**Kick-off: copper sputtering target for 2 inch guns**

Research labs and small coating houses put conductive copper films on wafers with 2 inch magnetron sputter guns. The target is the consumable copper disc at the front of the gun. They want a replacement they can fit themselves, with metal they can trust.

**It must fit the guns already in use**
- Round seat, 51.0 to 51.8 mm bore, with a flat water-cooled floor. Users lay paste or thin indium foil on it.
- Clamp ring, 44.8 to 48.8 mm bore, closing on targets 2.8 to 3.2 mm thick. It should bear on the face all round.
- Earthed shield, 1.5 to 3 mm in front of the target face. Nothing may reach it or start an arc.

**Duty**
- 500 W DC, continuous, in argon. No more than 10 K from front to back, and the back below 150 °C with 20 °C water.
- The plasma wears a ring-shaped groove. We want 2 mm of usable depth with 0.5 mm still left under it.
- Base pressure 1 × 10⁻⁶ mbar; bake-out at 150 °C without jamming in the seat.
- A steady film within 15 minutes of first switching on.

**Purity**
- Trade class 4N: 99.99% copper at least, and no more than 10 ppm oxygen. Whatever is in or on the target ends up in the customer's film.
- Each target must be traceable to an analysis of its metal.

**Making and cost**
We expect 2,000 a year, in lots of up to 200. A small precision machine shop will make them. There is no money for dedicated dies, and no labour for hand finishing. This is a mid-priced consumable: buyers compare prices, but one contaminated film costs them more than the target, so purity comes before saving.

The designer's answer:

## What the gun asks of the disc

The target carries no pressure difference and no load beyond its clamp. Its work is to pass heat and current to the seat, stay centred, and put nothing but copper into the chamber.

Three things set the sizes:

- **Fit:** the smallest seat is 51.0 mm, and the disc may be hotter than its seat.
- **Cover:** the widest ring, 48.8 mm, may be paired with the widest seat, 51.8 mm.
- **Wear:** 2 mm of groove plus 0.5 mm of reserve needs at least 2.5 mm of copper, inside a clamp range of 2.8 to 3.2 mm.

## One piece of copper, or copper on a backing plate

| Option | At the brief's limits | Verdict |
|---|---|---|
| Plain solid disc, 3.0 mm | All 3.0 mm is copper; no joint | Chosen |
| Copper bonded to a 1 mm backing plate | At 3.2 mm overall, at most 2.2 mm of copper is left, against 2.5 mm needed. An indium joint melts at 157 °C, close to the 150 °C limit | Rejected |
| Disc with a thicker centre standing through the clamp ring | Each millimetre gained comes out of the shield gap: a 1 mm boss leaves 0.5 mm at the closest setting. It also adds a step to turn | Rejected |

Copper is ductile and conducts well, so it needs no plate for strength or cooling. The solid disc also has no bond line, hole or pocket to trap gas.

## Diameter: between jamming and uncovering the seat

I choose 50.8 mm, with a tolerance of +0/−0.1 mm.

For the hot fit I take the disc at 150 °C in a seat still at 20 °C, which is harsher than the bake-out. Growth is 50.8 × 17 × 10⁻⁶ × 130 = 0.11 mm. The smallest seat gives 0.20 mm of play when cold, so 0.09 mm remains.

A smaller disc would drop in more easily, but it can slide out from under the ring. A 50.0 mm disc pushed to one side of a 51.8 mm seat has its far edge 25.0 − 0.9 = 24.1 mm from the seat's centre. The widest ring's bore is at 24.4 mm, so the plasma would see a crescent of the seat and sputter it into the film. The 50.8 mm disc in the same position reaches 24.9 mm and keeps the seat covered.

## Thickness: copper to wear, room to clamp

3.0 mm is the middle of the clamp range. With ±0.1 mm for turning, every disc lies between 2.9 and 3.1 mm. The thinnest still gives 2.4 mm of groove above the 0.5 mm reserve.

An inch-size disc of 3.18 mm would last slightly longer, but with the same tolerance it could reach 3.28 mm, over the clamp limit.

The mass is about 6.07 cm³ × 8.94 g/cm³ = 54 g.

## Getting the heat out through the back

The disc's area is π/4 × 50.8² = 2,027 mm². At 500 W the mean flux is 0.247 W/mm², and the drop through the copper is 0.247 × 3 / 0.391 = 1.9 K. The plasma heats a ring, not the whole face. If all the power went into a third of the area, the drop would be about 5.7 K, still under 10 K.

The contact behind the disc matters far more. At an estimated 5,000 W/m²K it costs 247,000 / 5,000 = 49 K on average. With all the heat in a third of the area it costs 740,000 / 5,000 = 148 K, which puts the back at 168 °C with 20 °C water: over the limit, and hot enough to melt indium foil. Sideways spread in the copper lowers this, and any rise between water and seat floor adds to it. Staying below 150 °C in that case takes a contact better than 740,000 / 130 = 5,700 W/m²K, so a paste or foil that gives it must be found and named before release. The back is therefore one plain face, flat within 0.05 mm, which paste or foil can fill. A 0.1 mm × 45° edge break removes the burr that would hold the disc off its seat. It leaves a contact face 50.6 mm across.

## The front edge and the bare faces

The front edge has a 0.3 mm × 45° chamfer, so there is no burr to start an arc. It leaves a flat sputter face 50.2 mm across. The chamfer's limits are +0/−0.1 mm: at 0.4 mm, the smallest disc in the widest seat and ring could have 24.8 − 0.4 − 24.4 = 0 mm of flat under the lip. Nothing stands above that face, so the shield gap stays as the user sets it.

All surfaces stay bare. Plating or lacquer would be sputtered into the first films, and polishing would press grit into soft copper. The face is finish-turned to Ra 0.5 µm or better. Its last cut is only about 0.1 mm deep, because a heavy cut leaves a damaged layer that takes longer to sputter away.

## Buying the right copper

"OFHC" alone is not a safe order. It also covers C10200, which is only 99.95% pure: up to 500 ppm of other elements against the 100 ppm allowed. Ordinary electrolytic copper carries far too much oxygen. The bar is ordered as C10100, with at least 99.99% copper and at most 5 ppm oxygen, and an EN 10204 3.1 certificate for each lot.

The disc carries no mark. Lots are kept apart, the lot number travels with the tray and the bag, and a copy of the certificate is packed with each disc.

## Turning 2,000 a year from bar

| Piece | Count | Material | Process | What it asks of the shape |
|---|---|---|---|---|
| Target | 1 | Copper OFHC, grade C10100, bare | CNC turning from 52 mm bar, in two chuckings | Round and plain, with a rim that can be gripped |

Blanking from sheet needs a die, which the brief rules out, and both faces would still need turning. Bar needs only soft jaws. The order to the shop states the limits in writing: rim 50.7 to 50.8 mm, thickness 2.9 to 3.1 mm, front chamfer 0.2 to 0.3 mm. The back's flatness and the face's roughness aren't among the model's limits yet, and must be added to them and to the order.

1. **On the bar:** face the back, turn the rim, break the edge between them and part off. Back and rim are cut in one chucking, so they are square. The 52 mm bar leaves 0.6 mm a side to remove the skin.
2. **In bored soft jaws:** grip about 2 mm of the rim, with the back against the jaws' step. Face to thickness and chamfer. The front chamfer starts 2.7 mm up, clear of the jaws. The step makes the faces parallel, within 0.1 mm, and no jaw touches the sputter face.

Pure copper is gummy, so the inserts are sharp, polished and kept for copper alone. The coolant is free of sulphur.

The price of this route is metal. A 3 mm disc and a 3 mm parting blade use 6 mm of bar, about 114 g before any allowance for facing, for a 54 g disc. More than half becomes chips, which are sold back as clean copper.

## From lathe to gun

The only bought item in the product is the certified bar. After inspection the disc is degreased ultrasonically, rinsed in pure water, dried with nitrogen and sealed under argon.

There is nothing to assemble at the works. The user wipes the seat, lays on paste or foil, sets the disc in with its larger chamfer outward, centres it, tightens the ring evenly and refits the shield.

## Check against the brief

| Target | Verdict |
|---|---|
| Fits 51.0 to 51.8 mm seats; no jamming at 150 °C bake-out | Met: 0.09 mm of play left even at 150 °C in a cold 51.0 mm seat |
| Clamp range 2.8 to 3.2 mm | Met: 2.9 to 3.1 mm |
| Ring bears on the face all round | To be checked: the worst pairing leaves only 0.1 mm, and none if the ring sits that far off centre, see below |
| Nothing reaches the shield | Met: plain face |
| No arcing | To be tested |
| At most 10 K front to back at 500 W | Met: 1.9 K on average, about 5.7 K with the heat in a third of the area |
| Back below 150 °C | Not met on the estimate: 168 °C with the heat in a third of the area. Needs a named paste or foil better than 5,700 W/m²K, then a test at 500 W |
| 2 mm of groove with 0.5 mm left | Met: 2.4 mm on the thinnest disc |
| 99.99% copper, at most 10 ppm oxygen, traceable | Met by grade (5 ppm at most) and lot certificate; the disc is unmarked, so it is traceable only while it stays with its bag |
| 1 × 10⁻⁶ mbar | To be tested; no joints or pockets |
| Steady film within 15 minutes | To be tested; 5 to 10 minutes estimated |
| 2,000 a year without dies or hand finishing | Met: two lathe chuckings |
| Mid-range price | Not costed; bar, turning, cleaning and packing must be priced and set against rival targets |

**Weak spots**
- With the widest seat and the widest ring, a 50.8 mm disc pushed fully aside has only 24.9 − 0.3 − 24.4 = 0.2 mm of flat under the lip at one point. A disc at the 50.7 mm limit has 24.8 − 0.3 − 24.4 = 0.1 mm there, with 0.3 mm as the front chamfer's upper limit. Both sums take the ring as central on the seat, so its sideways play must be measured on such a gun. Users of such guns must centre the disc before clamping. The price of these limits is closer gauging at the lathe.
- Some guns outside this brief have rings that stop at 3.18 mm. A 3.0 mm disc is 0.18 mm short there, and a 0.13 mm foil does not fill the gap. Those guns need a thicker shim.
- Purity cannot be seen on the finished disc. It rests on the certificate and on keeping lots apart.

design.py (build123d, millimetres) builds the pieces and their assembly, and ends with product, the parts list, where each made piece names the folder of its shop programs. Its other words: bodies: what moves as one, the first standing still; order: each copy with the way it comes from, and how far; part_of: the larger machine; yearly: how many are made in a year; spec: the ratings, loads, sizes and flows of such a product.

FILE: design.py
"""Copper sputtering target for a 2 inch magnetron gun: one solid disc, 99.99% pure."""
from build123d import *

DIAMETER = 50.8      # target 50.8: the rim centres in a 2 inch gun seat
THICKNESS = 3.0
FRONT_CHAMFER = 0.3  # 45 degrees, round the sputter face
BACK_CHAMFER = 0.1   # edge break, so that no burr lifts the disc off its seat

# Limits for the lathe: lowest and highest departure from the sizes above
DIAMETER_LIMITS = (-0.1, 0)       # larger may jam when hot, smaller slides out from under the ring
THICKNESS_LIMITS = (-0.1, 0.1)    # the clamp ring closes on 2.8 to 3.2
FRONT_CHAMFER_LIMITS = (-0.1, 0)  # larger takes the flat from under the ring

MATERIAL = "copper OFHC"  # left bare
# OFHC is also sold as C10200, only 99.95% pure, so the bar is ordered by grade and analysis
GRADE = "C10100"
PURITY = 99.99
OXYGEN = 5      # ppm at most
CERTIFICATE = "EN 10204 3.1"  # the analysis of each lot of bar; a copy is packed with each disc


def make_target():
    with BuildPart() as target:
        # The back, on z = 0, is a plain face that lies on the gun's cooling block
        with BuildSketch():
            Circle(DIAMETER / 2)
        extrude(amount=THICKNESS)
        chamfer(target.edges().sort_by(Axis.Z)[-1], FRONT_CHAMFER)
        chamfer(target.edges().sort_by(Axis.Z)[0], BACK_CHAMFER)
    return target.part


if __name__ == "__main__":
    assembly = Compound(children=[
        Location((0, 0, 0)) * make_target(),  # Target-1
    ])

product = {
    "name": "Copper sputtering target, 2 inch",
    "yearly": 2000,
    "part_of": "magnetron sputter gun",
    "pieces": {"Target": {"folder": "target", "material": MATERIAL, "finish": "copper"}},
    "bodies": {"target": ["Target-1"]},
    "order": [{"put": ["Target-1"]}],
    "spec": {
        "size": [DIAMETER, DIAMETER, THICKNESS],
        "grams": 54,
        "mates": [["Target-1", f"target {DIAMETER}", [0, 0, 0], [0, 0, -1]]],
        "vacuum": ["Target-1"],
        "mbar": 1e-6,
        "meets": ["Ar plasma"],
        "bake_c": 150,
        "range_c": [20, 150],
        "watts": 500,  # on a water-cooled seat with paste or foil; the gun sets the limit
    },
}
